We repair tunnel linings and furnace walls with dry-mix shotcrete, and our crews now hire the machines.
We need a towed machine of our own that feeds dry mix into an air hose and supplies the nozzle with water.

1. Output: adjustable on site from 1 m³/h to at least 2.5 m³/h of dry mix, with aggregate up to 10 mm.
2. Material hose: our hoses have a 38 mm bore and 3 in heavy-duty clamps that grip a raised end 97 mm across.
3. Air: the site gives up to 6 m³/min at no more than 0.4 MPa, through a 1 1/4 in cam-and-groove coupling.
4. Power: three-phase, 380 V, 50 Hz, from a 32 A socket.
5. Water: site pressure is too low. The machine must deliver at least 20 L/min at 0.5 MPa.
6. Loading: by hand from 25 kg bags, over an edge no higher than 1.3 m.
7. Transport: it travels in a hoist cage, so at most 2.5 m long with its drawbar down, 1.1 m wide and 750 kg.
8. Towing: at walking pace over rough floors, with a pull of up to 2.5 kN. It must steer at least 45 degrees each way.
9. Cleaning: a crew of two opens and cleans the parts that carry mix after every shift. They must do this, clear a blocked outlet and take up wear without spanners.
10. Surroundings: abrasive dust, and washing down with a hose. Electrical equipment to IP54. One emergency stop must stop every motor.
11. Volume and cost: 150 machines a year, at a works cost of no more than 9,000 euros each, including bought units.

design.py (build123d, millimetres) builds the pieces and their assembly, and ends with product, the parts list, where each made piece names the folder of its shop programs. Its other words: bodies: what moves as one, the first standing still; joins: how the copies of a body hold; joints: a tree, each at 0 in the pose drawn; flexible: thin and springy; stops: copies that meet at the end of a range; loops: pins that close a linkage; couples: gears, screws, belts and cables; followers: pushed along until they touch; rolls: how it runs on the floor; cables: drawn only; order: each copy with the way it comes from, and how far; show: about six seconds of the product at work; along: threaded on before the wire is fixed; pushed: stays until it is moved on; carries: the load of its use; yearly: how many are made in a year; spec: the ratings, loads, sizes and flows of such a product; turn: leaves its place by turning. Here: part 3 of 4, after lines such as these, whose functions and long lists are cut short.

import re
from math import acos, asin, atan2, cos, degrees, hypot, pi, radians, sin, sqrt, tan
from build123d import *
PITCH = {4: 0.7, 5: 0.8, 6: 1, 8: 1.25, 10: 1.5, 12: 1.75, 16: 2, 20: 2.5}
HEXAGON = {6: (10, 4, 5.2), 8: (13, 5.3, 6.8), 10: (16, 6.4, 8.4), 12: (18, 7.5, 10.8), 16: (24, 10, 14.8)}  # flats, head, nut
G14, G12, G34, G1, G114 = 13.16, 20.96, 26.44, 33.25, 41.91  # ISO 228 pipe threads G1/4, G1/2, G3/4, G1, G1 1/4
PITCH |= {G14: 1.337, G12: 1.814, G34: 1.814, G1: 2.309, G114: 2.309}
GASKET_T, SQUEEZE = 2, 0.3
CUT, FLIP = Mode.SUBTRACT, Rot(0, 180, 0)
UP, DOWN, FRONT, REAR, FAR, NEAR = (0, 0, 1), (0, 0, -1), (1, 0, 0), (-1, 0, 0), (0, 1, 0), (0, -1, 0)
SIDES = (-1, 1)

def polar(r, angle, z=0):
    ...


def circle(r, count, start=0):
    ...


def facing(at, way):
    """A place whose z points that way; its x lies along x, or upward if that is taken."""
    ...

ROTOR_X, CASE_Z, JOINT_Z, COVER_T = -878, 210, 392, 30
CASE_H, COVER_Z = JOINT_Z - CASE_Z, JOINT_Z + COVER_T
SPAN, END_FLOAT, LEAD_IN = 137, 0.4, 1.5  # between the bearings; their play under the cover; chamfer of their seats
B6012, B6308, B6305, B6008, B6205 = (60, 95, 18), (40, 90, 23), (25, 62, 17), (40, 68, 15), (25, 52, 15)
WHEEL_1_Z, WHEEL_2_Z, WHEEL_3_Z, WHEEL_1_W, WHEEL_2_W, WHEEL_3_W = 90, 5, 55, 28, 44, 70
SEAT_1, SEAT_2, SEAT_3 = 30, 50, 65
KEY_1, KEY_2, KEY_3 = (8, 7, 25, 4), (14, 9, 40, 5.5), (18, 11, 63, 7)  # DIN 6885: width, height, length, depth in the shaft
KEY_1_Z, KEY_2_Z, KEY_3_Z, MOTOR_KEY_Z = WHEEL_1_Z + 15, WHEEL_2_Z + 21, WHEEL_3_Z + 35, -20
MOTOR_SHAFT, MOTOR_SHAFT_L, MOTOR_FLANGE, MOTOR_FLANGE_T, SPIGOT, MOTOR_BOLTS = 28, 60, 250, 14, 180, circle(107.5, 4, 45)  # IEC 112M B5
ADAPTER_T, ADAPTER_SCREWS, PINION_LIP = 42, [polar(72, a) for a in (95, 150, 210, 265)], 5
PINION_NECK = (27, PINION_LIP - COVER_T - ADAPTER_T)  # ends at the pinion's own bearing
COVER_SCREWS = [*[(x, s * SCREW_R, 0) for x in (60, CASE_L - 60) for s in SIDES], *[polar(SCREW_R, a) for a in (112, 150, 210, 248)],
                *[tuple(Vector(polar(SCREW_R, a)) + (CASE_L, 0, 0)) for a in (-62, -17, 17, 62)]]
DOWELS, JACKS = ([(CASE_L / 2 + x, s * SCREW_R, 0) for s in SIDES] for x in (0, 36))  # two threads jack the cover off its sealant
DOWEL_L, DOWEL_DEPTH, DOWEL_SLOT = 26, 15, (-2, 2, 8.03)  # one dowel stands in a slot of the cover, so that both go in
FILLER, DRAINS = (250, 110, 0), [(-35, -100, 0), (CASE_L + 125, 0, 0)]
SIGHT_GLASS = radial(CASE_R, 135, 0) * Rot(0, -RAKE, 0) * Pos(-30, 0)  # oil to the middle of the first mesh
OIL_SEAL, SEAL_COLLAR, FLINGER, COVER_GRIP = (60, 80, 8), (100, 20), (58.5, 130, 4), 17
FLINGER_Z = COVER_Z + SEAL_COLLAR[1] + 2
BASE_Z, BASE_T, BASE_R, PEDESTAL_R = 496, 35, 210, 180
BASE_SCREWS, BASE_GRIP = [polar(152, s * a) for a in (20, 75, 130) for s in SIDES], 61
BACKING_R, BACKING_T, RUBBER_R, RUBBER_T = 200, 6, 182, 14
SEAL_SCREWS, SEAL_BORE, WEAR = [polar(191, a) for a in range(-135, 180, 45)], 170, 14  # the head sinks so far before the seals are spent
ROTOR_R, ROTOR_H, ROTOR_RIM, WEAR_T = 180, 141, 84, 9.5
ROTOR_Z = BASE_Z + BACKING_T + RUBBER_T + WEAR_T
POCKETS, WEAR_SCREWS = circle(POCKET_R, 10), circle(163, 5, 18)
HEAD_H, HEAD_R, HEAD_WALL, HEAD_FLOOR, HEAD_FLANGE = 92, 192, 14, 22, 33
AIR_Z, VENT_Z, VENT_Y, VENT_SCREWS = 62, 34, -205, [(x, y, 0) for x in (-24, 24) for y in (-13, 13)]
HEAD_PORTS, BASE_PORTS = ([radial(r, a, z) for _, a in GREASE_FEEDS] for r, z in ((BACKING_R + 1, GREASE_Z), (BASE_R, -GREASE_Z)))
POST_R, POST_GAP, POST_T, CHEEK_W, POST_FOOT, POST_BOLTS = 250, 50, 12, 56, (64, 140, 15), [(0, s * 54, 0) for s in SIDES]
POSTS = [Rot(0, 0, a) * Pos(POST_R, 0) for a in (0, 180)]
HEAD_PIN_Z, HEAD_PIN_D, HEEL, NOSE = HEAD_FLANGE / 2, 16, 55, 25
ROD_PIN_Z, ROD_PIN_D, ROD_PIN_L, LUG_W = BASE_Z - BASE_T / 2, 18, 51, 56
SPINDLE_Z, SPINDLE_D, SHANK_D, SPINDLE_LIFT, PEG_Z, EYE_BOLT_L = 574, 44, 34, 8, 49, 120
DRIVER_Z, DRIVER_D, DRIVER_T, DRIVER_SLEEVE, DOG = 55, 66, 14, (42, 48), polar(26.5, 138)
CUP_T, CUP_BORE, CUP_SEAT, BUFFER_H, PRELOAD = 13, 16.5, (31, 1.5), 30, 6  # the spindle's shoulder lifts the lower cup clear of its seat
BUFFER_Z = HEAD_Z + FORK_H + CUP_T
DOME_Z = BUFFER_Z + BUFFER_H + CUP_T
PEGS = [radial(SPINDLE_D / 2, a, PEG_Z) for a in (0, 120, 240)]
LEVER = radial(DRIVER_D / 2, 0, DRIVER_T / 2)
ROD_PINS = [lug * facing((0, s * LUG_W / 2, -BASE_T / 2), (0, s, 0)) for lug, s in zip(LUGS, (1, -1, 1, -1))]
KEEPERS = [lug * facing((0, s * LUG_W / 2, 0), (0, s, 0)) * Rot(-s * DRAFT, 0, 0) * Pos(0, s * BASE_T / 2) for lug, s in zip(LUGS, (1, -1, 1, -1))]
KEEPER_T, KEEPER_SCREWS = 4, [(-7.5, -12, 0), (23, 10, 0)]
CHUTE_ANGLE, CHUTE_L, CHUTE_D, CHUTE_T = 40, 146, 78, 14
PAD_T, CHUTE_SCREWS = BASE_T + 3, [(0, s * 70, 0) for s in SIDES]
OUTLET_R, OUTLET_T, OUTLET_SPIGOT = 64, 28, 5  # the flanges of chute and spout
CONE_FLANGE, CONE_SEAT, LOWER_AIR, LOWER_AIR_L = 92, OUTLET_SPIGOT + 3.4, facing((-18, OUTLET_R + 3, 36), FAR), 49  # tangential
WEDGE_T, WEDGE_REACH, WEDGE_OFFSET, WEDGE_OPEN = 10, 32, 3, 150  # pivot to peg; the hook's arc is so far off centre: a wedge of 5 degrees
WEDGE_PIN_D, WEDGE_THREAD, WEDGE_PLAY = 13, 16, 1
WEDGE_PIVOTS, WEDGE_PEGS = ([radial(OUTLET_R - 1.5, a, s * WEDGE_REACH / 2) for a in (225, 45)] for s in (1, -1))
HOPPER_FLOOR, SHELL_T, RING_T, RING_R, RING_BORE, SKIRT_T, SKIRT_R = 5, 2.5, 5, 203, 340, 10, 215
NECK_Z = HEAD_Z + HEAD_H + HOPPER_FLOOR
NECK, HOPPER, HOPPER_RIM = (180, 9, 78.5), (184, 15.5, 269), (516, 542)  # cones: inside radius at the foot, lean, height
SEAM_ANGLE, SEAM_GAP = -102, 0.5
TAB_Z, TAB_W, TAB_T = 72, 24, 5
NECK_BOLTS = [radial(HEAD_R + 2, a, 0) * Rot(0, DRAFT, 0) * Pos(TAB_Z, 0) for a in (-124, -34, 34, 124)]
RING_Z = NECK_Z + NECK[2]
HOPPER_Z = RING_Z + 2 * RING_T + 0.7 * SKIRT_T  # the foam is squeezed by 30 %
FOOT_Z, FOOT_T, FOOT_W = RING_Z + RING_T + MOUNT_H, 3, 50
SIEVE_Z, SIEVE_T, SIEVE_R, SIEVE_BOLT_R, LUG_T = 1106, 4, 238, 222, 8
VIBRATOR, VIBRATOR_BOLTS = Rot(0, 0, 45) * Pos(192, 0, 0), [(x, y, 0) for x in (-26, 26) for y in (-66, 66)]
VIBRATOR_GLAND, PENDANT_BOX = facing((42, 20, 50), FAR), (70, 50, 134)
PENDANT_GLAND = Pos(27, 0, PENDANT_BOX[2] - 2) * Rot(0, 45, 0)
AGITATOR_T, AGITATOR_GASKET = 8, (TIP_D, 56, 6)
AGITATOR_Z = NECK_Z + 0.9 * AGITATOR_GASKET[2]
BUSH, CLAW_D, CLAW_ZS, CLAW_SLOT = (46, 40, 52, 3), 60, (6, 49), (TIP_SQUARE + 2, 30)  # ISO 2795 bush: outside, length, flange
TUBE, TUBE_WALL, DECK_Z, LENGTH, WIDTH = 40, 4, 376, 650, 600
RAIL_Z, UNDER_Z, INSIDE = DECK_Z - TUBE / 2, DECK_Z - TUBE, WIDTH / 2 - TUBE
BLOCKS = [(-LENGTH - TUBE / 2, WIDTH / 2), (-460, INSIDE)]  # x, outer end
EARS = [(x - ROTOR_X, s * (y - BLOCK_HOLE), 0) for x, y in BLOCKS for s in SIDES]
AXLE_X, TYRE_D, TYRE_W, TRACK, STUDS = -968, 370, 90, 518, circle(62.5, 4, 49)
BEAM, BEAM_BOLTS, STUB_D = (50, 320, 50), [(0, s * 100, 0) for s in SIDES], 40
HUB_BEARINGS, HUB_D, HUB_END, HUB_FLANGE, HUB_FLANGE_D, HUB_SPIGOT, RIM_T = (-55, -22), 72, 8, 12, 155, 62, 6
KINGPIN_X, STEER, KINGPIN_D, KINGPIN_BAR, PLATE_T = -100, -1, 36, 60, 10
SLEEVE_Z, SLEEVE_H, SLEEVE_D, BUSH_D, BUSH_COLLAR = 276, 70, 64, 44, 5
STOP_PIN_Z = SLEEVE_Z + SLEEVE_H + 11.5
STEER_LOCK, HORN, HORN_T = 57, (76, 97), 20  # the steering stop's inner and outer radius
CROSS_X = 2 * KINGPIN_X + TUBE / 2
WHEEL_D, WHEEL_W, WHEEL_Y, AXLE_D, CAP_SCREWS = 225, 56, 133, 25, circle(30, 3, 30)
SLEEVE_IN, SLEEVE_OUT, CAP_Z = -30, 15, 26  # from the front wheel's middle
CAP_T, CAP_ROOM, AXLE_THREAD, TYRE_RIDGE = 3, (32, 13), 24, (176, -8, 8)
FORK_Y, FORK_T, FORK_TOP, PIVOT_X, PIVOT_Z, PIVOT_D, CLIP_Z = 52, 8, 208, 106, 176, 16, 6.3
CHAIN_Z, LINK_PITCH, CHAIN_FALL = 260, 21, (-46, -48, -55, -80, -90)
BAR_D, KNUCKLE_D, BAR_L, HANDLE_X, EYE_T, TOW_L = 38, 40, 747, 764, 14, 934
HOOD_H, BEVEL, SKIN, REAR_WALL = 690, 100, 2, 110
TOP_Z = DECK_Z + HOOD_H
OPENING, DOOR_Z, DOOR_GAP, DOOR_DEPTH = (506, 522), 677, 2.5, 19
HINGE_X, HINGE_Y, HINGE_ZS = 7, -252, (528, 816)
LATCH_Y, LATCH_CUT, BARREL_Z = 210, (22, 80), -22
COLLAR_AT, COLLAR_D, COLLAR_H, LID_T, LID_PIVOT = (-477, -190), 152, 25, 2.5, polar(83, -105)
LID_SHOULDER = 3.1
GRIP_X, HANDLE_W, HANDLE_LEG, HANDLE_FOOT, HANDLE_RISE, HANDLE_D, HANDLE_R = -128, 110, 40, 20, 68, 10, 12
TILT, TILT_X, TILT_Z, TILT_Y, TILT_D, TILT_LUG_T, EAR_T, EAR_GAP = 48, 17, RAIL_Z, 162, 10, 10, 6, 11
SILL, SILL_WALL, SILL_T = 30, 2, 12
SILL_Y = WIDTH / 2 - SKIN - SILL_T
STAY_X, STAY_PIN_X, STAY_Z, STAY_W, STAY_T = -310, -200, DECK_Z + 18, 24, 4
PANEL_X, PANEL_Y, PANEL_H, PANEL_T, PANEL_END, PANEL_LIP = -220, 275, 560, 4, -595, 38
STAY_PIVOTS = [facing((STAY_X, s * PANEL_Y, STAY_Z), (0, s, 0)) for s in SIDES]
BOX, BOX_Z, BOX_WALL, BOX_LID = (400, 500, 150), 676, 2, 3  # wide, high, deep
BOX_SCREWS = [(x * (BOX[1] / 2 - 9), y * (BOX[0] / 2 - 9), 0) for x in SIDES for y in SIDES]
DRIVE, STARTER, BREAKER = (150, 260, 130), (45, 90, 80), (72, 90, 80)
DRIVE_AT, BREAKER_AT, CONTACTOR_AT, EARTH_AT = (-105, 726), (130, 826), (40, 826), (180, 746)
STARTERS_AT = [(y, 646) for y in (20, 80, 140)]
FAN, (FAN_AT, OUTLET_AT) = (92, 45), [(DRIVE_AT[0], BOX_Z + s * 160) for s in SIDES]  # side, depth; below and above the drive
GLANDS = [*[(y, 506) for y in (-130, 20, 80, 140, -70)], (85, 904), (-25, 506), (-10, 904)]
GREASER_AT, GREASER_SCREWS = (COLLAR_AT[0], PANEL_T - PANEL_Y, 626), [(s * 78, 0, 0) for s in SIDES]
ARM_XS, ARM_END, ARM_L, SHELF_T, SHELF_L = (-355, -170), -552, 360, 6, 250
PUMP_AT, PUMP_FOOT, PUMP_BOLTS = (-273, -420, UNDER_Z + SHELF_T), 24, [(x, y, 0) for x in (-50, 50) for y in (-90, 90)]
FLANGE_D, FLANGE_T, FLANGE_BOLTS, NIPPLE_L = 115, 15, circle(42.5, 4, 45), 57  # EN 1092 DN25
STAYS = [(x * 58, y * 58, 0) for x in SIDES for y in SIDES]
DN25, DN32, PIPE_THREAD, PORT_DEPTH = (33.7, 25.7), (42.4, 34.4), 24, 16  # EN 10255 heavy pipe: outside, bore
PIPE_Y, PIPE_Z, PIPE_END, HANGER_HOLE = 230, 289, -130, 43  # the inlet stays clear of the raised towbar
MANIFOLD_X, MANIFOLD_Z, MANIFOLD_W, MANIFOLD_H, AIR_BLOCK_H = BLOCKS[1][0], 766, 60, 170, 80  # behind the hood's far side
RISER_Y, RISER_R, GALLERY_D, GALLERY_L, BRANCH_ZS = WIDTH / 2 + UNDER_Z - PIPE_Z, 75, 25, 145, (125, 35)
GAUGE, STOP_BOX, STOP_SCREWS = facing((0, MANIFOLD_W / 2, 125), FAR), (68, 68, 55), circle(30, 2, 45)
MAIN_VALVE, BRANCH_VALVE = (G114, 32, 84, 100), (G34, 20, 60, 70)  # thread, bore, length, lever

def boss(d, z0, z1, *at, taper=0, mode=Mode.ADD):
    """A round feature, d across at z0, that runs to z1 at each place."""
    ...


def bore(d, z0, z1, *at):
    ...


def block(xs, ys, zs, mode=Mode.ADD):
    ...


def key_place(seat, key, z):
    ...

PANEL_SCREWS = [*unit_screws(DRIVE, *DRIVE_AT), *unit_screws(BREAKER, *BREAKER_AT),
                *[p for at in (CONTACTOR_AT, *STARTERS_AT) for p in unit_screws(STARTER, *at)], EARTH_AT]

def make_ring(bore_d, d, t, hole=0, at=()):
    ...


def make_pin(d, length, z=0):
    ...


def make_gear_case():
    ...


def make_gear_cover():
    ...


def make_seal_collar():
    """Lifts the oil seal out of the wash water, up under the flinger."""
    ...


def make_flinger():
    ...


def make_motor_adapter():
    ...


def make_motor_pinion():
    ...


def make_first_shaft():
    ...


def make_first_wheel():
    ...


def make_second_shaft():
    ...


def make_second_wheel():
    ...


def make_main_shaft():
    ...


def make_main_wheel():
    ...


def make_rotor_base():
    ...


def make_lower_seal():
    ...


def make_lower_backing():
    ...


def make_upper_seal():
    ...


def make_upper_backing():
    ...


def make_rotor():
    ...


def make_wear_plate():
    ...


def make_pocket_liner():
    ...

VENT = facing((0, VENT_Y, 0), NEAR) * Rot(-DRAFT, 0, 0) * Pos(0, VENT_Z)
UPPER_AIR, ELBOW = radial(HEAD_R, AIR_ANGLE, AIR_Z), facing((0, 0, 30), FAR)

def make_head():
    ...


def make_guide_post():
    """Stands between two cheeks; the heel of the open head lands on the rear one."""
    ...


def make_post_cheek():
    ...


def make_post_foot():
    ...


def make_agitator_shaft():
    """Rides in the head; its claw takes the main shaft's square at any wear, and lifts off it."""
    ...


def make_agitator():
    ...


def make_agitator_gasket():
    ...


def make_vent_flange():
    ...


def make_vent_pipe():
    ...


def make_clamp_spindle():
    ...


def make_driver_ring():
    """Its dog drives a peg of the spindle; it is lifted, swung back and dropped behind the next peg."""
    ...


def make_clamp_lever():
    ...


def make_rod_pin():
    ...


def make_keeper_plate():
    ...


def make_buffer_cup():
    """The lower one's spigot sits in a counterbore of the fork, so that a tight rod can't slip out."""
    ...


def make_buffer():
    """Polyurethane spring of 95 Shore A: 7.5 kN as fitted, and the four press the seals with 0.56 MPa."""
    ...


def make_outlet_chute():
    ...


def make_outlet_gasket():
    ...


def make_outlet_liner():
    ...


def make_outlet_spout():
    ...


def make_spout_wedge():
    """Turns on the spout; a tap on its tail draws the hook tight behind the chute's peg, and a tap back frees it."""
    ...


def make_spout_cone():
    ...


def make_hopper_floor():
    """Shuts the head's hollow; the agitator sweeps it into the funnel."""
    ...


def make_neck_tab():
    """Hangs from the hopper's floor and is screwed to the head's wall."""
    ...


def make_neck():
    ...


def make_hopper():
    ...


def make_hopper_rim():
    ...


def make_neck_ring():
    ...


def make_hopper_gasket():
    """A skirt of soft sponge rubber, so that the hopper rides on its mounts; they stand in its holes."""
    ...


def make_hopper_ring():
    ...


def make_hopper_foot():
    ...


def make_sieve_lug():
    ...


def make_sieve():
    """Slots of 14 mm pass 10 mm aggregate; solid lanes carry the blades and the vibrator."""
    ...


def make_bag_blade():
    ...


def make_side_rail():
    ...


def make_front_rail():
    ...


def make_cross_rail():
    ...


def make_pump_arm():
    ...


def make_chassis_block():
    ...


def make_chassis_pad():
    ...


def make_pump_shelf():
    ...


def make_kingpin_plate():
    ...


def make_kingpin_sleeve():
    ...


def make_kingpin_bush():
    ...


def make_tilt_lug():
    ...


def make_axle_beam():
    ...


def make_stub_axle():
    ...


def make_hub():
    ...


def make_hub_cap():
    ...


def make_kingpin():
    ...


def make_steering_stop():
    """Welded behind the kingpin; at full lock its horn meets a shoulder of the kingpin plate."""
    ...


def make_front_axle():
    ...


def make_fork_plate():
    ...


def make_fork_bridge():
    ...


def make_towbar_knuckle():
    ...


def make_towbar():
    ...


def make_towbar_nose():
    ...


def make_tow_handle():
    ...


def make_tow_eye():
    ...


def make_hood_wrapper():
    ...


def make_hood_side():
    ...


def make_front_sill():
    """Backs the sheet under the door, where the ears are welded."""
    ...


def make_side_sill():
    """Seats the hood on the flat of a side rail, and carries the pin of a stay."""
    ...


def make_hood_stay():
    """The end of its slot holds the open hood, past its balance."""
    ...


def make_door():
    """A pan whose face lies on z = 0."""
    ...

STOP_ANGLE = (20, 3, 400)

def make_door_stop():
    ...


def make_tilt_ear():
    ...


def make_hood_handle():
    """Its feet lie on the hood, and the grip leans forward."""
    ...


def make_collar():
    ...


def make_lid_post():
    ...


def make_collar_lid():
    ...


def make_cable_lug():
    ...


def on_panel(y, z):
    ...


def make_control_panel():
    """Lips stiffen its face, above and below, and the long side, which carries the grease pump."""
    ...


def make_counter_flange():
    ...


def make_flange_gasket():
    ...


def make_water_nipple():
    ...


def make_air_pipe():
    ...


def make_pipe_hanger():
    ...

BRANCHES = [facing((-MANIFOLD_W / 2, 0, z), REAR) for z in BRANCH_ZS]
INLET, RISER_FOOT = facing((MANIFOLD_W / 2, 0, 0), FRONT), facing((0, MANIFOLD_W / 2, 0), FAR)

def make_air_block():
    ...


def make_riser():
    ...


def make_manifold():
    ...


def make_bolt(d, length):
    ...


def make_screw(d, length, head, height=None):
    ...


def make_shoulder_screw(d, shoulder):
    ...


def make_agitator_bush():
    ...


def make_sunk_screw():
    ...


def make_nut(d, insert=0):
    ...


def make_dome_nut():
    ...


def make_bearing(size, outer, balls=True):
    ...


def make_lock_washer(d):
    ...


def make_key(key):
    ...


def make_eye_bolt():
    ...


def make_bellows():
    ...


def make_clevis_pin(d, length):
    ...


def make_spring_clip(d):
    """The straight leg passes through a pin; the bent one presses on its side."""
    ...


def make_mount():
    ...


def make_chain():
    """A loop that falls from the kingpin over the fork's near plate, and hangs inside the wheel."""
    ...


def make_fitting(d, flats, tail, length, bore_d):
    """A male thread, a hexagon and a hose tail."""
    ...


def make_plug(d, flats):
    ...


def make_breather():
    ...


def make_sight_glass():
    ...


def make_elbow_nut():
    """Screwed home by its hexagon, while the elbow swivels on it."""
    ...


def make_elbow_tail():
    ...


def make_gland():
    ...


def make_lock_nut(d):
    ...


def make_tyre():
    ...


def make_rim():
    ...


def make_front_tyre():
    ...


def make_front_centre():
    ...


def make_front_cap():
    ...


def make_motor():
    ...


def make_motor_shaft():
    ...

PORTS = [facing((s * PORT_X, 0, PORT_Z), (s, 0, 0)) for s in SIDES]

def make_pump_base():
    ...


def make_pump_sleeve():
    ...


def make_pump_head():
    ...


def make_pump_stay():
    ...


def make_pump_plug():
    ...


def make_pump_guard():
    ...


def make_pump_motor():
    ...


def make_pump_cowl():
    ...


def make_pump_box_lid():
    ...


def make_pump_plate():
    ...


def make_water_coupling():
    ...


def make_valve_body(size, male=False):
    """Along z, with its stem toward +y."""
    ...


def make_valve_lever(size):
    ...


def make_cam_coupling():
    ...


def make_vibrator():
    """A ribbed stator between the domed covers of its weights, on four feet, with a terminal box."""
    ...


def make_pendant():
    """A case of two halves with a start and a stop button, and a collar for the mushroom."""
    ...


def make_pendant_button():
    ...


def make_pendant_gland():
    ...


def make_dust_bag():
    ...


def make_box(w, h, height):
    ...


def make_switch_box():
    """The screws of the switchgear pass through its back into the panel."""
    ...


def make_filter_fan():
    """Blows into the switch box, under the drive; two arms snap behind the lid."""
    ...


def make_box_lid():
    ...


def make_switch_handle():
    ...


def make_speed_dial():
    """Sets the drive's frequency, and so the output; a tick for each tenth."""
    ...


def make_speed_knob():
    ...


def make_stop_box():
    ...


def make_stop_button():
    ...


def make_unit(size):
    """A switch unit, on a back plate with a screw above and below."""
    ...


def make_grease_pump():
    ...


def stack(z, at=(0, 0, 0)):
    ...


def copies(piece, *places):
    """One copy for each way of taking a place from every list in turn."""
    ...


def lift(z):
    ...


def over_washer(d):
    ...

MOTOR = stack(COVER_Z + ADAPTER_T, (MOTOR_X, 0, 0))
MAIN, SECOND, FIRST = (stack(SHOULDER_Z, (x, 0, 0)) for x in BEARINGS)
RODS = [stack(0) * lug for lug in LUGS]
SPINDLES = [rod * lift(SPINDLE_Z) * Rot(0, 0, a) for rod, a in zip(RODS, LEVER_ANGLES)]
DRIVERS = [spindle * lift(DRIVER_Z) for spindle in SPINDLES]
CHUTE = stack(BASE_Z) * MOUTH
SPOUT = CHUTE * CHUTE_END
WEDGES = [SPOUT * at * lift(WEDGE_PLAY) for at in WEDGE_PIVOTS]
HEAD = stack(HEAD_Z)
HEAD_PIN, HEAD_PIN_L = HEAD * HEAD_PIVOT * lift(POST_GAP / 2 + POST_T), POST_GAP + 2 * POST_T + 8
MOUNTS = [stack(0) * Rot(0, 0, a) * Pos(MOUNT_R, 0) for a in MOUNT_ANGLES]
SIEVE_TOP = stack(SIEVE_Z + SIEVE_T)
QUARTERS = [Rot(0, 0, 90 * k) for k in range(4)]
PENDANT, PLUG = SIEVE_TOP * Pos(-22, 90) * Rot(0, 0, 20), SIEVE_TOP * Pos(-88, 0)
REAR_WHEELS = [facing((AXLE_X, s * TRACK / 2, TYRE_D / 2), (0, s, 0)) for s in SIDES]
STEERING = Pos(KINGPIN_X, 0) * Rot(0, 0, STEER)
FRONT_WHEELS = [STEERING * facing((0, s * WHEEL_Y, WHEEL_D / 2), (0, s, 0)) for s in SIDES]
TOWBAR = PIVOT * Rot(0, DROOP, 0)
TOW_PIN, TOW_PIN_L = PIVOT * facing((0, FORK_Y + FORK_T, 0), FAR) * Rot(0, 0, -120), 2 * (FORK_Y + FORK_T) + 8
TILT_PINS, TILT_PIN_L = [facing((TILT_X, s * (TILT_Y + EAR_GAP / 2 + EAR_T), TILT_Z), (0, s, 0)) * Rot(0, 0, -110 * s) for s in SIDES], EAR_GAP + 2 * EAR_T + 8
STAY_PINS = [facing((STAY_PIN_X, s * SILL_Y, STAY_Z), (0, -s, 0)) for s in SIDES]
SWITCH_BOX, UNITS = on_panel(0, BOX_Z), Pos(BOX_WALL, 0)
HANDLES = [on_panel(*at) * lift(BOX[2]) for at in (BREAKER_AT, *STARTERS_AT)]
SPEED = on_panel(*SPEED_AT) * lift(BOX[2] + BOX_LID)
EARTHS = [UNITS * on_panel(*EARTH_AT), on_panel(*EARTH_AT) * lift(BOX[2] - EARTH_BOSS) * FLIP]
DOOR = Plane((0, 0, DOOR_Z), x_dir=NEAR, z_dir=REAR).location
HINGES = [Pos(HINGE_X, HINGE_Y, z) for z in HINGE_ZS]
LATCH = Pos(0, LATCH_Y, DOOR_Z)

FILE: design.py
COLLAR = Pos(*COLLAR_AT, TOP_Z)
PUMP = Pos(PUMP_AT)
FLANGES = [PUMP * port * lift(GASKET_T - SQUEEZE) for port in PORTS]
PUMP_GLANDS = [PUMP * facing((-98, -45, z), NEAR) for z in (453, 495)]
AIR_BLOCK, MANIFOLD = Pos(MANIFOLD_X, PIPE_Y, PIPE_Z), Pos(MANIFOLD_X, RISER_Y, MANIFOLD_Z)
STOP = MANIFOLD * lift(MANIFOLD_H)

AIR_VALVE = facing((PIPE_END + 0.3 * MAIN_VALVE[2] - 1, PIPE_Y, PIPE_Z), FRONT) * Rot(0, 0, 180)  # its lever faces the side
BRANCH_VALVES = [MANIFOLD * branch * lift(BRANCH_VALVE[2] / 2 + 2) for branch in BRANCHES]
TAILS = [*[valve * lift(BRANCH_VALVE[2] / 2) for valve in BRANCH_VALVES], SPOUT * LOWER_AIR]


def make_hinge_leaf(moving):
    with BuildPart() as p:
        s = 1 if moving else -1
        boss(10, 0, s * 26)
        block((-HINGE_X, -1), (0, s * 14), (0, s * 26))
        if moving:
            bore(6.1, 0, 21)
        else:
            boss(6, 0, 20)
    return p.part

def make_latch_body():
    with BuildPart() as p:
        with BuildSketch(Plane.YZ):
            SlotOverall(92, 30, rotation=90)
        extrude(amount=5, taper=20)
        with BuildSketch(Plane.YZ):
            RectangleRounded(LATCH_CUT[0] - 0.2, LATCH_CUT[1] - 0.2, 8)
        extrude(amount=-18)
        with BuildSketch(Plane.YZ.offset(5)), Locations((0, 14)):
            SlotOverall(48, 14, rotation=90)
        extrude(amount=2)
        bore(14.1, -18, 5, facing((0, 0, BARREL_Z), FRONT))
    return p.part


def make_latch_tongue():
    with BuildPart() as p:
        behind = -SKIN - STOP_ANGLE[0]
        boss(14, behind, 7, facing((0, 0, 0), FRONT))
        block((behind - 3, behind), (-9, 40), (-9, 9))
        block((3, 7), (-1, 1), (-4, 4), CUT)
    return p.part

if __name__ == "__main__":
    assembly = Compound(children=[
        *copies(make_side_rail(), [Pos(-LENGTH, s * (INSIDE + TUBE / 2), RAIL_Z) * Rot(90 + 90 * s, 0, 0) for s in SIDES]),  # Side rail
        Pos(-TUBE / 2, -INSIDE - TUBE / 2, RAIL_Z) * Rot(0, 0, 90) * make_front_rail(),  # Front rail-1
        Pos(CROSS_X, -INSIDE, RAIL_Z) * Rot(0, 0, 90) * make_cross_rail(),  # Cross rail-1
        *copies(make_chassis_block(), [Pos(x, s * y, RAIL_Z) * Rot(0, 0, -90 * s) for x, y in BLOCKS for s in SIDES]),  # Chassis block
        *copies(make_chassis_pad(), stack(DECK_Z), EARS),  # Chassis pad
        *copies(make_pump_arm(), [(x, ARM_END, RAIL_Z - TUBE) for x in ARM_XS], Rot(0, 0, 90)),  # Pump arm
        PUMP * lift(-SHELF_T) * make_pump_shelf(),  # Pump shelf-1
        Pos(KINGPIN_X, 0, UNDER_Z - PLATE_T) * make_kingpin_plate(),  # Kingpin plate-1
        Pos(KINGPIN_X, 0, SLEEVE_Z) * make_kingpin_sleeve(),  # Kingpin sleeve-1
        Pos(KINGPIN_X, 0, SLEEVE_Z) * make_kingpin_bush(),  # Kingpin bush-1
        *copies(make_tilt_lug(), [facing((TILT_X, s * TILT_Y + TILT_LUG_T / 2, TILT_Z), NEAR) for s in SIDES]),  # Tilt lug
        lift(DECK_Z) * make_control_panel(),  # Control panel-1
        AIR_BLOCK * make_air_block(),  # Air block-1
        AIR_BLOCK * INLET * lift(-PORT_DEPTH) * make_air_pipe(),  # Air pipe-1
        AIR_BLOCK * Pos(RISER_FOOT.position) * make_riser(),  # Riser-1
        *copies(make_pipe_hanger(), [Plane((CROSS_X, PIPE_Y, PIPE_Z), x_dir=FAR, z_dir=FRONT).location,
                                     Pos(MANIFOLD_X + (HANGER_HOLE - DN32[0]) / 2, RISER_Y, PIPE_Z + RISER_R) * Rot(0, 0, 180)]),  # Pipe hanger
        MANIFOLD * make_manifold(),  # Manifold-1

        stack(JOINT_Z) * make_gear_case(),  # Gear case-1
        stack(JOINT_Z) * make_gear_cover(),  # Gear cover-1
        *copies(make_pin(8, DOWEL_L), stack(JOINT_Z - DOWEL_DEPTH), DOWELS),  # Dowel
        *copies(make_screw(10, 35, 16), stack(JOINT_Z + COVER_GRIP), COVER_SCREWS),  # Cover screw
        *copies(make_bolt(12, 70), stack(COVER_Z), EARS),  # Chassis bolt
        *copies(make_plug(G12, 27), stack(CASE_Z), DRAINS, FLIP),  # Oil plug
        stack(COVER_Z, FILLER) * make_breather(),  # Breather-1
        stack(JOINT_Z) * SIGHT_GLASS * make_sight_glass(),  # Sight glass-1
        MAIN * make_main_shaft(),  # Main shaft-1
        MAIN * lift(WHEEL_3_Z) * make_main_wheel(),  # Main wheel-1
        MAIN * key_place(SEAT_3, KEY_3, KEY_3_Z) * make_key(KEY_3),  # Main key-1
        SECOND * make_second_shaft(),  # Second shaft-1
        SECOND * lift(WHEEL_2_Z) * make_second_wheel(),  # Second wheel-1
        SECOND * key_place(SEAT_2, KEY_2, KEY_2_Z) * make_key(KEY_2),  # Second key-1
        FIRST * make_first_shaft(),  # First shaft-1
        FIRST * lift(WHEEL_1_Z) * make_first_wheel(),  # First wheel-1
        *copies(make_key(KEY_1), [FIRST * key_place(SEAT_1, KEY_1, KEY_1_Z), MOTOR * key_place(MOTOR_SHAFT, KEY_1, MOTOR_KEY_Z)]),  # First key
        *copies(make_bearing(B6012, False), MAIN, [lift(-B6012[2]), lift(SPAN)]),  # Main inner ring
        *copies(make_bearing(B6012, True), MAIN, [lift(-B6012[2]), lift(SPAN)]),  # Main outer ring
        *copies(make_bearing(B6308, False), SECOND, [lift(-B6308[2]), lift(SPAN)]),  # Second inner ring
        *copies(make_bearing(B6308, True), SECOND, [lift(-B6308[2]), lift(SPAN)]),  # Second outer ring
        *copies(make_bearing(B6305, False), FIRST, [lift(-B6305[2]), lift(SPAN)]),  # First inner ring
        *copies(make_bearing(B6305, True), FIRST, [lift(-B6305[2]), lift(SPAN)]),  # First outer ring
        stack(COVER_Z) * make_seal_collar(),  # Seal collar-1
        stack(COVER_Z + SEAL_COLLAR[1] - OIL_SEAL[2]) * make_ring(*OIL_SEAL),  # Oil seal-1
        stack(FLINGER_Z) * make_flinger(),  # Flinger-1
        MOTOR * lift(-ADAPTER_T) * make_motor_adapter(),  # Motor adapter-1
        *copies(make_screw(10, 35, 16), MOTOR * lift(COVER_GRIP - ADAPTER_T), ADAPTER_SCREWS),  # Cover screw
        MOTOR * make_motor(),  # Motor-1
        MOTOR * make_motor_shaft(),  # Motor shaft-1
        MOTOR * make_motor_pinion(),  # Motor pinion-1
        MOTOR * lift(PINION_NECK[1]) * make_bearing(B6008, False),  # Pinion inner ring-1
        MOTOR * lift(PINION_NECK[1]) * make_bearing(B6008, True),  # Pinion outer ring-1
        *copies(make_bolt(12, 35), MOTOR * lift(MOTOR_FLANGE_T), MOTOR_BOLTS),  # Motor bolt

        stack(BASE_Z) * make_rotor_base(),  # Rotor base-1
        *copies(make_screw(12, 90, 18), stack(COVER_Z + BASE_GRIP), BASE_SCREWS),  # Base screw
        *copies(make_post_foot(), stack(BASE_Z), POSTS),  # Post foot
        *copies(make_guide_post(), stack(BASE_Z + POST_FOOT[2]), POSTS, Pos(-HEAD_PIN_Z - POST_T / 2, 0)),  # Guide post
        *copies(make_post_cheek(), HEAD, POSTS, [facing((0, y, HEAD_PIN_Z), NEAR) for y in (-POST_GAP / 2, POST_GAP / 2 + POST_T)]),  # Post cheek
        *copies(make_bolt(12, 40), stack(BASE_Z + POST_FOOT[2]), POSTS, POST_BOLTS),  # Post bolt
        stack(BASE_Z) * make_lower_backing(),  # Lower backing-1
        stack(BASE_Z + BACKING_T) * make_lower_seal(),  # Lower seal-1
        stack(ROTOR_Z + ROTOR_H / 2) * make_rotor(),  # Rotor-1
        *copies(make_pocket_liner(), stack(ROTOR_Z), POCKETS),  # Pocket liner
        *copies(make_wear_plate(), [stack(ROTOR_Z) * FLIP, stack(ROTOR_Z + ROTOR_H)]),  # Wear plate
        *copies(make_sunk_screw(), [stack(ROTOR_Z) * FLIP, stack(ROTOR_Z + ROTOR_H)], lift(WEAR_T - 0.99), WEAR_SCREWS),  # Wear screw
        HEAD * lift(-BACKING_T - RUBBER_T) * make_upper_seal(),  # Upper seal-1
        HEAD * lift(-BACKING_T) * make_upper_backing(),  # Upper backing-1
        *copies(make_screw(6, 16, 10), stack(BASE_Z + BACKING_T), SEAL_SCREWS),  # Seal screw
        *copies(make_screw(6, 16, 10), HEAD * lift(-BACKING_T), SEAL_SCREWS, FLIP),  # Seal screw
        HEAD * make_head(),  # Head-1
        HEAD_PIN * make_clevis_pin(HEAD_PIN_D, HEAD_PIN_L),  # Head pin-1
        HEAD_PIN * lift(CLIP_Z - HEAD_PIN_L) * make_spring_clip(HEAD_PIN_D),  # Head clip-1
        HEAD * lift(CLAW_ZS[1]) * make_agitator_bush(),  # Agitator bush-1
        HEAD * make_agitator_shaft(),  # Agitator shaft-1
        stack(NECK_Z) * make_agitator_gasket(),  # Agitator gasket-1
        stack(AGITATOR_Z) * make_agitator(),  # Agitator-1
        stack(AGITATOR_Z + AGITATOR_T) * make_ring(13.5, 44, 4),  # Agitator washer-1
        stack(AGITATOR_Z + AGITATOR_T + 4) * make_lock_washer(12),  # Agitator lock washer-1
        stack(AGITATOR_Z + AGITATOR_T + 4) * over_washer(12) * make_bolt(12, 25),  # Agitator bolt-1
        HEAD * VENT * make_vent_flange(),  # Vent flange-1
        HEAD * VENT * lift(5) * make_vent_pipe(),  # Vent pipe-1
        *copies(make_screw(6, 16, 10), HEAD * VENT * lift(5), VENT_SCREWS),  # Vent screw
        HEAD * VENT * lift(60) * make_dust_bag(),  # Dust bag-1
        *copies(make_fitting(G14, 17, 11, 22, 4), [*[HEAD * at for at in HEAD_PORTS], *[stack(BASE_Z) * at for at in BASE_PORTS]]),  # Grease fitting

        *copies(make_eye_bolt(), RODS, lift(ROD_PIN_Z)),  # Eye bolt
        *copies(make_rod_pin(), stack(BASE_Z), ROD_PINS, lift(-ROD_PIN_L)),  # Rod pin
        *copies(make_keeper_plate(), stack(BASE_Z), KEEPERS),  # Keeper plate
        *copies(make_screw(5, 12, 8.5), stack(BASE_Z), KEEPERS, lift(KEEPER_T), KEEPER_SCREWS),  # Keeper screw
        *copies(make_bellows(), RODS, lift(SPINDLE_Z - 74)),  # Bellows
        *copies(make_clamp_spindle(), SPINDLES),  # Clamp spindle
        *copies(make_pin(8, 18), SPINDLES, PEGS, lift(-8)),  # Peg
        *copies(make_driver_ring(), DRIVERS),  # Driver ring
        *copies(make_pin(8, 20), DRIVERS, DOG, lift(-9)),  # Dog pin
        *copies(make_clamp_lever(), DRIVERS, LEVER),  # Clamp lever
        *copies(make_buffer_cup(), [lift(BUFFER_Z)], RODS, FLIP),  # Buffer cup
        *copies(make_buffer_cup(), RODS, lift(BUFFER_Z + BUFFER_H)),  # Buffer cup
        *copies(make_buffer(), RODS, lift(BUFFER_Z - PRELOAD / 2)),  # Buffer
        *copies(make_dome_nut(), RODS, lift(DOME_Z)),  # Dome nut

        CHUTE * make_outlet_chute(),  # Outlet chute-1
        CHUTE * lift(-SQUEEZE / 2) * make_outlet_gasket(),  # Outlet gasket-1
        *copies(make_bolt(12, 35), CHUTE * lift(-CHUTE_T), CHUTE_SCREWS, FLIP),  # Chute screw
        SPOUT * lift(OUTLET_SPIGOT) * make_outlet_liner(),  # Outlet liner-1
        SPOUT * lift(OUTLET_SPIGOT - SQUEEZE) * make_spout_cone(),  # Spout cone-1
        SPOUT * make_outlet_spout(),  # Outlet spout-1
        *copies(make_spout_wedge(), WEDGES),  # Spout wedge
        *copies(make_shoulder_screw(10, WEDGE_T + 2 * WEDGE_PLAY), SPOUT, WEDGE_PIVOTS + WEDGE_PEGS),  # Wedge pin

        HEAD * lift(HEAD_H) * make_hopper_floor(),  # Hopper floor-1
        stack(NECK_Z) * Rot(0, 0, SEAM_ANGLE + 180) * make_neck(),  # Neck-1
        *copies(make_neck_tab(), HEAD, NECK_BOLTS),  # Neck tab
        *copies(make_lock_washer(8), HEAD, NECK_BOLTS, lift(TAB_T)),  # Lock washer
        *copies(make_bolt(8, 20), HEAD, NECK_BOLTS, lift(TAB_T), over_washer(8)),  # Neck screw
        stack(RING_Z) * make_neck_ring(),  # Neck ring-1
        stack(RING_Z + RING_T) * make_hopper_gasket(),  # Hopper gasket-1
        stack(HOPPER_Z - RING_T) * make_hopper_ring(),  # Hopper ring-1
        stack(HOPPER_Z) * Rot(0, 0, SEAM_ANGLE) * make_hopper(),  # Hopper-1
        stack(HOPPER_Z + HOPPER[2]) * make_hopper_rim(),  # Hopper rim-1
        *copies(make_hopper_foot(), MOUNTS, lift(FOOT_Z)),  # Hopper foot
        *copies(make_mount(), MOUNTS, lift(RING_Z + RING_T)),  # Rubber mount

        *copies(make_nut(10), [lift(RING_Z - HEXAGON[10][2]), lift(FOOT_Z + FOOT_T)], MOUNTS),  # Mount nut
        *copies(make_sieve_lug(), stack(SIEVE_Z - LUG_T), QUARTERS, Pos(SIEVE_BOLT_R, 0)),  # Sieve lug
        stack(SIEVE_Z) * make_sieve(),  # Sieve-1
        *copies(make_lock_washer(8), SIEVE_TOP, circle(SIEVE_BOLT_R, 4)),  # Lock washer
        *copies(make_bolt(8, 16), SIEVE_TOP, circle(SIEVE_BOLT_R, 4), over_washer(8)),  # Sieve bolt
        *copies(make_bag_blade(), SIEVE_TOP * Rot(0, 0, 45), QUARTERS, Rot(90, 0, 0)),  # Bag blade

        SIEVE_TOP * VIBRATOR * make_vibrator(),  # Vibrator-1
        *copies(make_bolt(6, 20), SIEVE_TOP * VIBRATOR * lift(8), VIBRATOR_BOLTS),  # Unit bolt
        *copies(make_nut(6, 1.8), stack(SIEVE_Z) * VIBRATOR, VIBRATOR_BOLTS, FLIP),  # Unit nut
        PENDANT * make_pendant(),  # Pendant-1
        PENDANT * lift(PENDANT_BOX[2] + 8) * make_pendant_button(),  # Pendant button-1
        PENDANT * PENDANT_GLAND * make_pendant_gland(),  # Pendant gland-1
        PLUG * make_box(56, 70, 50),  # Supply plug-1

        Pos(AXLE_X, 0, CASE_Z - BEAM[2] / 2) * make_axle_beam(),  # Axle beam-1
        *copies(make_bolt(16, 70), Pos(AXLE_X, 0, CASE_Z - BEAM[2]), BEAM_BOLTS, FLIP),  # Axle bolt
        *copies(make_stub_axle(), REAR_WHEELS),  # Stub axle
        *copies(make_hub(), REAR_WHEELS),  # Hub
        *copies(make_bearing(B6205, False, balls=False), REAR_WHEELS, [lift(z) for z in HUB_BEARINGS]),  # Hub inner ring
        *copies(make_bearing(B6205, True, balls=False), REAR_WHEELS, [lift(z) for z in HUB_BEARINGS]),  # Hub outer ring
        *copies(make_ring(10.5, 30, 2.5), REAR_WHEELS, lift(HUB_BEARINGS[1] + B6205[2])),  # Hub washer
        *copies(make_lock_washer(10), REAR_WHEELS, lift(HUB_BEARINGS[1] + B6205[2] + 2.5)),  # Hub lock washer
        *copies(make_bolt(10, 20), REAR_WHEELS, lift(HUB_BEARINGS[1] + B6205[2] + 2.5), over_washer(10)),  # Hub bolt
        *copies(make_hub_cap(), REAR_WHEELS, lift(HUB_END), FLIP),  # Hub cap
        *copies(make_bolt(12, 40), REAR_WHEELS, lift(-HUB_FLANGE), STUDS, FLIP),  # Wheel stud
        *copies(make_nut(12), REAR_WHEELS, lift(RIM_T), STUDS),  # Wheel nut
        *copies(make_rim(), REAR_WHEELS),  # Rim
        *copies(make_tyre(), REAR_WHEELS),  # Tyre

        STEERING * lift(WHEEL_D / 2) * make_kingpin(),  # Kingpin-1
        STEERING * Plane((0, -HORN_T / 2, 0), x_dir=REAR, z_dir=FAR).location * make_steering_stop(),  # Steering stop-1
        STEERING * lift(SLEEVE_Z + SLEEVE_H) * make_ring(37, 66, 5),  # Kingpin washer-1
        STEERING * facing((0, -30, STOP_PIN_Z), FAR) * make_pin(12, 60),  # Stop pin-1
        STEERING * facing((0, 0, WHEEL_D / 2), FAR) * make_front_axle(),  # Front axle-1
        *copies(make_fork_plate(), STEERING, [facing((0, y, 0), NEAR) for y in (-FORK_Y, FORK_Y + FORK_T)]),  # Fork plate
        STEERING * Pos(PIVOT_X - 32, 0, FORK_TOP) * make_fork_bridge(),  # Fork bridge-1
        STEERING * Plane((0, 0, CHAIN_Z), x_dir=NEAR, z_dir=REAR).location * make_chain(),  # Chain-1
        *copies(make_front_tyre(), FRONT_WHEELS),  # Front tyre
        *copies(make_front_centre(), FRONT_WHEELS),  # Front centre
        *copies(make_ring(20, 31.8, SLEEVE_OUT - SLEEVE_IN), FRONT_WHEELS, lift(SLEEVE_IN)),  # Front bearing
        *copies(make_ring(13, 30, 6), FRONT_WHEELS, lift(SLEEVE_OUT)),  # Front washer
        *copies(make_nut(12, 3.6), FRONT_WHEELS, lift(SLEEVE_OUT + 6)),  # Front nut
        *copies(make_front_cap(), FRONT_WHEELS, lift(CAP_Z)),  # Front cap
        *copies(make_lock_washer(5), FRONT_WHEELS, lift(CAP_Z + CAP_T), CAP_SCREWS),  # Cap lock washer
        *copies(make_screw(5, 12, 9.5, 3.7), FRONT_WHEELS, lift(CAP_Z + CAP_T), CAP_SCREWS, over_washer(5)),  # Cap screw
        TOW_PIN * make_clevis_pin(PIVOT_D, TOW_PIN_L),  # Tow pin-1
        TOW_PIN * lift(CLIP_Z - TOW_PIN_L) * make_spring_clip(PIVOT_D),  # Tow clip-1
        TOWBAR * facing((0, 0, 0), FAR) * make_towbar_knuckle(),  # Towbar knuckle-1
        TOWBAR * make_towbar(),  # Towbar-1
        TOWBAR * facing((BAR_L, 0, 0), FRONT) * make_towbar_nose(),  # Towbar nose-1
        TOWBAR * facing((HANDLE_X, -160, 0), FAR) * make_tow_handle(),  # Tow handle-1
        TOWBAR * Pos(TOW_L - 30, 0, -EYE_T / 2) * make_tow_eye(),  # Tow eye-1

        lift(DECK_Z) * make_hood_wrapper(),  # Hood wrapper-1
        *copies(make_hood_side(), [facing((0, y, DECK_Z), NEAR) for y in (SKIN - WIDTH / 2, WIDTH / 2)]),  # Hood side
        Pos(-SKIN - SILL / 2, -SILL_Y, DECK_Z + SILL / 2) * Rot(0, 0, 90) * make_front_sill(),  # Front sill-1
        *copies(make_side_sill(), [(0, s * (SILL_Y + SILL_T / 2), DECK_Z + SILL / 2) for s in SIDES]),  # Side sill
        *copies(make_hood_stay(), STAY_PIVOTS, lift(0.5)),  # Hood stay
        *copies(make_shoulder_screw(8, STAY_T + 1), STAY_PIVOTS),  # Stay screw
        *copies(make_nut(8), STAY_PIVOTS, lift(-PANEL_T), FLIP),  # Stay nut
        *copies(make_shoulder_screw(8, 12), STAY_PINS),  # Stay pin
        *copies(make_tilt_ear(), [facing((TILT_X, s * TILT_Y + y, TILT_Z), NEAR) for s in SIDES for y in (-EAR_GAP / 2, EAR_GAP / 2 + EAR_T)]),  # Tilt ear
        *copies(make_clevis_pin(TILT_D, TILT_PIN_L), TILT_PINS),  # Tilt pin
        *copies(make_spring_clip(TILT_D), TILT_PINS, lift(CLIP_Z - TILT_PIN_L)),  # Tilt clip
        Pos(GRIP_X, -HANDLE_W / 2, TOP_Z + HANDLE_D / 2) * make_hood_handle(),  # Hood handle-1
        COLLAR * make_collar(),  # Collar-1
        COLLAR * Pos(LID_PIVOT) * make_lid_post(),  # Lid post-1
        COLLAR * lift(COLLAR_H) * make_collar_lid(),  # Collar lid-1
        COLLAR * Pos(LID_PIVOT) * lift(COLLAR_H + LID_T) * make_ring(8.4, 16, 0.5),  # Wave washer-1
        COLLAR * Pos(LID_PIVOT) * lift(COLLAR_H) * make_shoulder_screw(6, LID_SHOULDER),  # Lid screw-1
        Plane((8 - LENGTH, 150, TOP_Z), x_dir=FAR, z_dir=FRONT).location * make_cable_lug(),  # Cable lug-1
        Pos(-SKIN - STOP_ANGLE[0], OPENING[0] / 2 + 6, DOOR_Z) * Rot(0, 0, -90) * make_door_stop(),  # Door stop-1
        DOOR * make_door(),  # Door-1
        *copies(make_hinge_leaf(False), HINGES),  # Fixed leaf
        *copies(make_hinge_leaf(True), HINGES),  # Door leaf
        LATCH * make_latch_body(),  # Latch body-1
        LATCH * lift(BARREL_Z) * make_latch_tongue(),  # Latch tongue-1

        SWITCH_BOX * make_switch_box(),  # Switch box-1
        SWITCH_BOX * lift(BOX[2]) * make_box_lid(),  # Box lid-1
        on_panel(*FAN_AT) * lift(BOX[2]) * make_filter_fan(),  # Filter fan-1
        UNITS * on_panel(*DRIVE_AT) * make_unit(DRIVE),  # Frequency drive-1
        UNITS * on_panel(*BREAKER_AT) * make_unit(BREAKER),  # Main switch-1
        UNITS * on_panel(*CONTACTOR_AT) * make_unit(STARTER),  # Contactor-1
        *copies(make_unit(STARTER), UNITS, [on_panel(*at) for at in STARTERS_AT]),  # Starter
        *copies(make_ring(5.3, 14, 4), EARTHS),  # Earth terminal
        *copies(make_screw(5, 10, 9.5, 3.7), [*[UNITS * on_panel(*at) for at in PANEL_SCREWS], EARTHS[1]], lift(4)),  # Panel screw
        *copies(make_lock_washer(5), SWITCH_BOX * lift(BOX[2] + BOX_LID), BOX_SCREWS),  # Box lock washer
        *copies(make_screw(5, 10, 9.5, 3.7), SWITCH_BOX * lift(BOX[2] + BOX_LID), BOX_SCREWS, over_washer(5)),  # Box screw
        *copies(make_switch_handle(), HANDLES, lift(BOX_LID)),  # Switch handle
        SPEED * make_speed_dial(),  # Speed dial-1
        SPEED * make_speed_knob(),  # Speed knob-1
        *copies(make_lock_nut(22), [*HANDLES, SPEED * lift(-BOX_LID)], FLIP),  # Handle nut
        *copies(make_gland(), [on_panel(*at) for at in GLANDS], lift(-PANEL_T), FLIP),  # Gland
        *copies(make_lock_nut(20), UNITS, [on_panel(*at) for at in GLANDS]),  # Gland nut
        STOP * make_stop_box(),  # Stop box-1
        STOP * lift(STOP_BOX[2]) * make_stop_button(),  # Stop button-1
        *copies(make_screw(5, 10, 9.5, 3.7), STOP * lift(4), STOP_SCREWS),  # Box screw
        Pos(GREASER_AT) * make_grease_pump(),  # Grease pump-1
        *copies(make_bolt(6, 20), facing(GREASER_AT, FAR) * lift(6), GREASER_SCREWS),  # Unit bolt
        *copies(make_nut(6, 1.8), facing(GREASER_AT, FAR) * lift(-PANEL_T), GREASER_SCREWS, FLIP),  # Unit nut

        PUMP * make_pump_base(),  # Pump base-1
        PUMP * make_pump_sleeve(),  # Pump sleeve-1
        PUMP * make_pump_head(),  # Pump head-1
        *copies(make_pump_stay(), PUMP, STAYS),  # Pump stay
        *copies(make_pump_plug(), PUMP, [facing((0, -74, 72), NEAR), facing((0, -70, 293), NEAR)]),  # Pump plug
        PUMP * make_pump_guard(),  # Pump guard-1
        PUMP * make_pump_motor(),  # Pump motor-1
        PUMP * make_pump_cowl(),  # Pump cowl-1
        PUMP * make_pump_box_lid(),  # Pump box lid-1
        PUMP * make_pump_plate(),  # Pump plate-1
        *copies(make_pin(11, 4), PUMP, [facing((x, s * 81, 585), (0, s, 0)) for x in (-38, 38) for s in SIDES]),  # Cowl screw
        *copies(make_pin(26, 8), PUMP_GLANDS),  # Pump gland
        *copies(make_ring(10.5, 20, 2), PUMP * lift(PUMP_FOOT), PUMP_BOLTS),  # Pump washer
        *copies(make_bolt(10, 45), PUMP * lift(PUMP_FOOT + 2), PUMP_BOLTS),  # Pump bolt
        *copies(make_nut(10), PUMP * lift(-SHELF_T), PUMP_BOLTS, FLIP),  # Pump nut
        *copies(make_flange_gasket(), PUMP, PORTS, lift(-SQUEEZE / 2)),  # Flange gasket
        *copies(make_counter_flange(), FLANGES),  # Counter flange
        *copies(make_water_nipple(), FLANGES, lift(FLANGE_T)),  # Water nipple
        *copies(make_bolt(12, 50), FLANGES, lift(FLANGE_T), FLANGE_BOLTS),  # Flange bolt
        *copies(make_nut(12), PUMP, PORTS, lift(-FLANGE_T), FLANGE_BOLTS, FLIP),  # Flange nut
        FLANGES[1] * lift(FLANGE_T + NIPPLE_L) * make_water_coupling(),  # Water coupling-1
        FLANGES[1] * lift(FLANGE_T + NIPPLE_L + 36) * make_ring(16, 24, 18),  # Coupling tip-1

        AIR_VALVE * make_valve_body(MAIN_VALVE),  # Air valve-1
        AIR_VALVE * Rot(0, 90, 0) * make_valve_lever(MAIN_VALVE),  # Air lever-1
        AIR_VALVE * lift(MAIN_VALVE[2] / 2) * make_cam_coupling(),  # Cam coupling-1
        *copies(make_valve_body(BRANCH_VALVE, male=True), BRANCH_VALVES),  # Branch valve
        *copies(make_valve_lever(BRANCH_VALVE), BRANCH_VALVES),  # Branch lever
        *copies(make_fitting(G34, 30, 25, 50, 19), TAILS),  # Hose tail
        HEAD * UPPER_AIR * make_elbow_nut(),  # Elbow nut-1
        HEAD * UPPER_AIR * make_elbow_tail(),  # Elbow tail-1
        MANIFOLD * GAUGE * make_fitting(G14, 14, 50, 28, 0),  # Gauge-1
    ])


def c(text):
    """Copies by name: "Tyre" is Tyre-1, "Tyre 2" is Tyre-2, "Peg 4-6" is Peg-4 to Peg-6."""
    found = [re.fullmatch(r"(\D+?)(?: (\d+)(?:-(\d+))?)?", item).groups() for item in text.split(", ")]
    return [f"{name}-{k}" for name, first, last in found for k in range(int(first or 1), int(last or first or 1) + 1)]


def made(material, finish, names):
    return {name: {"folder": name.lower().replace(" ", "_"), "material": material, "finish": finish} for name in names.split(", ")}


def standard(size, names, finish="zinc steel"):
    return {name: {"bought": size, "finish": finish} for name in names.split(", ")}


def bought(what, *parts):
    """Each part of the unit: name, material, finish, grams if it isn't solid, and its threads."""
    return {name: {"bought": what, "material": material, "finish": finish, **({"grams": more[0]} if more and more[0] else {}),
                   **({"threads": more[1:]} if more[1:] else {})} for name, material, finish, *more in parts}


def thread(male, d, z0, z1, at=(0, 0, 0), pitch=None):
    return {"male": male, "d": d, "pitch": pitch or PITCH[d], "from": spot(Location(at), (0, 0, z0)), "to": spot(Location(at), (0, 0, z1))}


def spot(place, at=(0, 0, 0)):
    return tuple((place * Pos(at)).position)

def way(place, direction=UP):
    return tuple(Vector(spot(place, direction)) - place.position)


def joined(how, *pairs):
    """Each pair is "copies + copies": one to one if they are as many, else each to each."""
    sides = [[c(side) for side in pair.split(" + ")] for pair in pairs]
    return [[a, b, how] for left, right in sides for k, a in enumerate(left) for b in (right[k:k + 1] if len(left) == len(right) else right)]


def slid(text, *moves):
    return {"put": c(text), "path": moves}


def put(text, direction=UP, travel=150):
    return {"put": c(text), "from": way(direction) if isinstance(direction, Location) else direction, "travel": travel}


def group(name, direction, travel, *steps):
    return [{"group": name, "steps": list(steps)}, {**put(name, direction, travel), "put": ["@" + name]}]


def hinge(name, on, at, axis=UP, **more):
    return {"name": name, "type": "hinge", "on": on, "moves": name, "at": spot(at), "axis": way(at, axis), **more}


def cable(d, *points, finish="black rubber"):
    """Each point is a place and a direction, on the frame unless a body is named before them."""
    return {"d": d, "finish": finish, "through": [["frame", *point][-3:] for point in points]}


def on_head(*points):
    return [("head", *point) for point in points]


def terminal(unit, size, side):
    return PANEL_X + 45, unit[0], unit[1] + side * size[1] / 2


def through_gland(k):
    return [((PANEL_X + x, *GLANDS[k]), REAR) for x in (14, -30)]

def up_hopper(k, angle):
    """The k-th cable out of the hood, round by the head's hinge, and up the hopper's far side."""
    z = 426 + 11 * k
    return [((-450, 215, z + 50), REAR), ((-700, 236, z), REAR), ((-1060, 215, z), (-1, -0.3, 0)), ((-1190, 115 - 11 * k, 546), UP), ((-1185, 110 - 11 * k, 716), UP),
            *on_head((spot(stack(856), polar(275, 155 + 2.5 * k)), polar(1, 65, 1)), (spot(stack(956 + 14 * k), polar(275, 115)), polar(1, 15, 0.5)),
                     (spot(stack(1086), polar(258, angle + 8)), polar(0.5, angle - 50, 1)), (spot(stack(1161), polar(286, angle)), UP))]


def lead(unit, size, gland, *points, d=9):
    """A four-core cable from a unit's lower terminals, through its gland, to what it feeds."""
    return cable(d, (terminal((GLANDS[gland][0], unit[1]), size, -1), DOWN), *through_gland(gland), *points)


S235, S355, DC01, IRON, CRMO, FREE = "mild steel S235", "structural steel S355", "steel DC01", "cast iron", "alloy steel 42CrMo4", "free-cutting steel 11SMnPb30"
BLUE, BLACK, ZINC, YELLOW_ZINC = "#1f96dc paint", "#1d1c1c paint", "zinc steel", "#b5a672 zinc"
STAINLESS, RUBBER, EARTH = "stainless steel 304", "black rubber", "green and yellow plastic"
FOUR, TWO = range(1, 5), range(1, 3)
CLAMP_TURN, WEAR_TURN = (360 * travel / PITCH[20] for travel in (SPINDLE_LIFT, WEAR))
ACROSS, ALONG, ROD_SWINGS = way(STEERING, FAR), way(TOWBAR, FRONT), (35, 22, 22, 35)
SLACK = [{f"driver {k}.slide": 16, f"clamp {k}": 1100} for k in FOUR]
UNCLAMPED = {joint: at for k, slack, swing in zip(FOUR, SLACK, ROD_SWINGS) for joint, at in (*slack.items(), (f"rod {k}", swing))}
STROKE = 1  # a stroke of a lever raises its ring, or draws the head down on the seals, by up to this much
COIL = [(spot(SIEVE_TOP, polar(140 + 6 * sin(k), 100 + 90 * k, 6 + 2.4 * k + 3 * cos(1.3 * k))), polar(1, 10 + 90 * k)) for k in range(38, 0, -1)]
TO_PLUG = [*through_gland(5), *up_hopper(2, 60), *on_head(((-790, 100, 1216), (-1, -0.6, 0.3)), *COIL, (spot(PLUG, (-28, 0, 20)), FRONT))]
TO_VIBRATOR = [*through_gland(3), *up_hopper(1, 66), *on_head(((-775, 215, 1186), NEAR), (spot(SIEVE_TOP * VIBRATOR * VIBRATOR_GLAND, (0, 0, 14)), way(VIBRATOR, NEAR)))]

product = {
    "name": "Rotor gunning machine",
    "yearly": 150,
    "pieces": {
        **made(S235, BLUE, "Side rail, Front rail, Cross rail, Chassis block, Pump arm, Pump shelf, Kingpin plate, Kingpin sleeve, Tilt lug, Control panel, "
               "Manifold, Pipe hanger, Agitator, Vent flange, Vent pipe, Neck ring, Hopper ring, Hopper foot, Sieve lug, Sieve, Hub cap, Fork plate, Fork bridge, "
               "Towbar knuckle, Towbar, Towbar nose, Tow handle, Tow eye, Tilt ear, Hood handle, Collar, Lid post, Collar lid, Cable lug, Door stop, "
               "Counter flange, Water nipple, Hopper floor, Front sill, Side sill, Air block, Riser, Chassis pad, Neck tab, Hopper rim"),
        **made(S355, BLUE, "Axle beam, Stub axle, Kingpin, Steering stop, Front axle, Guide post, Post cheek, Post foot, Spout wedge"),
        **made(DC01, BLUE, "Neck, Hopper, Hood wrapper, Hood side, Door"),
        **made(IRON, BLUE, "Gear case, Gear cover, Motor adapter, Rotor, Outlet chute, Outlet spout, Rotor base, Head, Hub"),
        **made(CRMO, "steel", "Main shaft, Main wheel, Second shaft, Second wheel, First shaft, First wheel, Motor pinion, Agitator shaft"),
        **made(S235, BLACK, "Lower backing, Upper backing, Keeper plate"),
        **made(S235, ZINC, "Air pipe, Hood stay"),
        **made(S355, "#8e1a20 paint", "Bag blade"),
        **made("steel C45", YELLOW_ZINC, "Clamp spindle, Clamp lever, Rod pin"),
        **made(S355, YELLOW_ZINC, "Driver ring, Seal collar"),
        **made(FREE, ZINC, "Buffer cup, Front cap"),
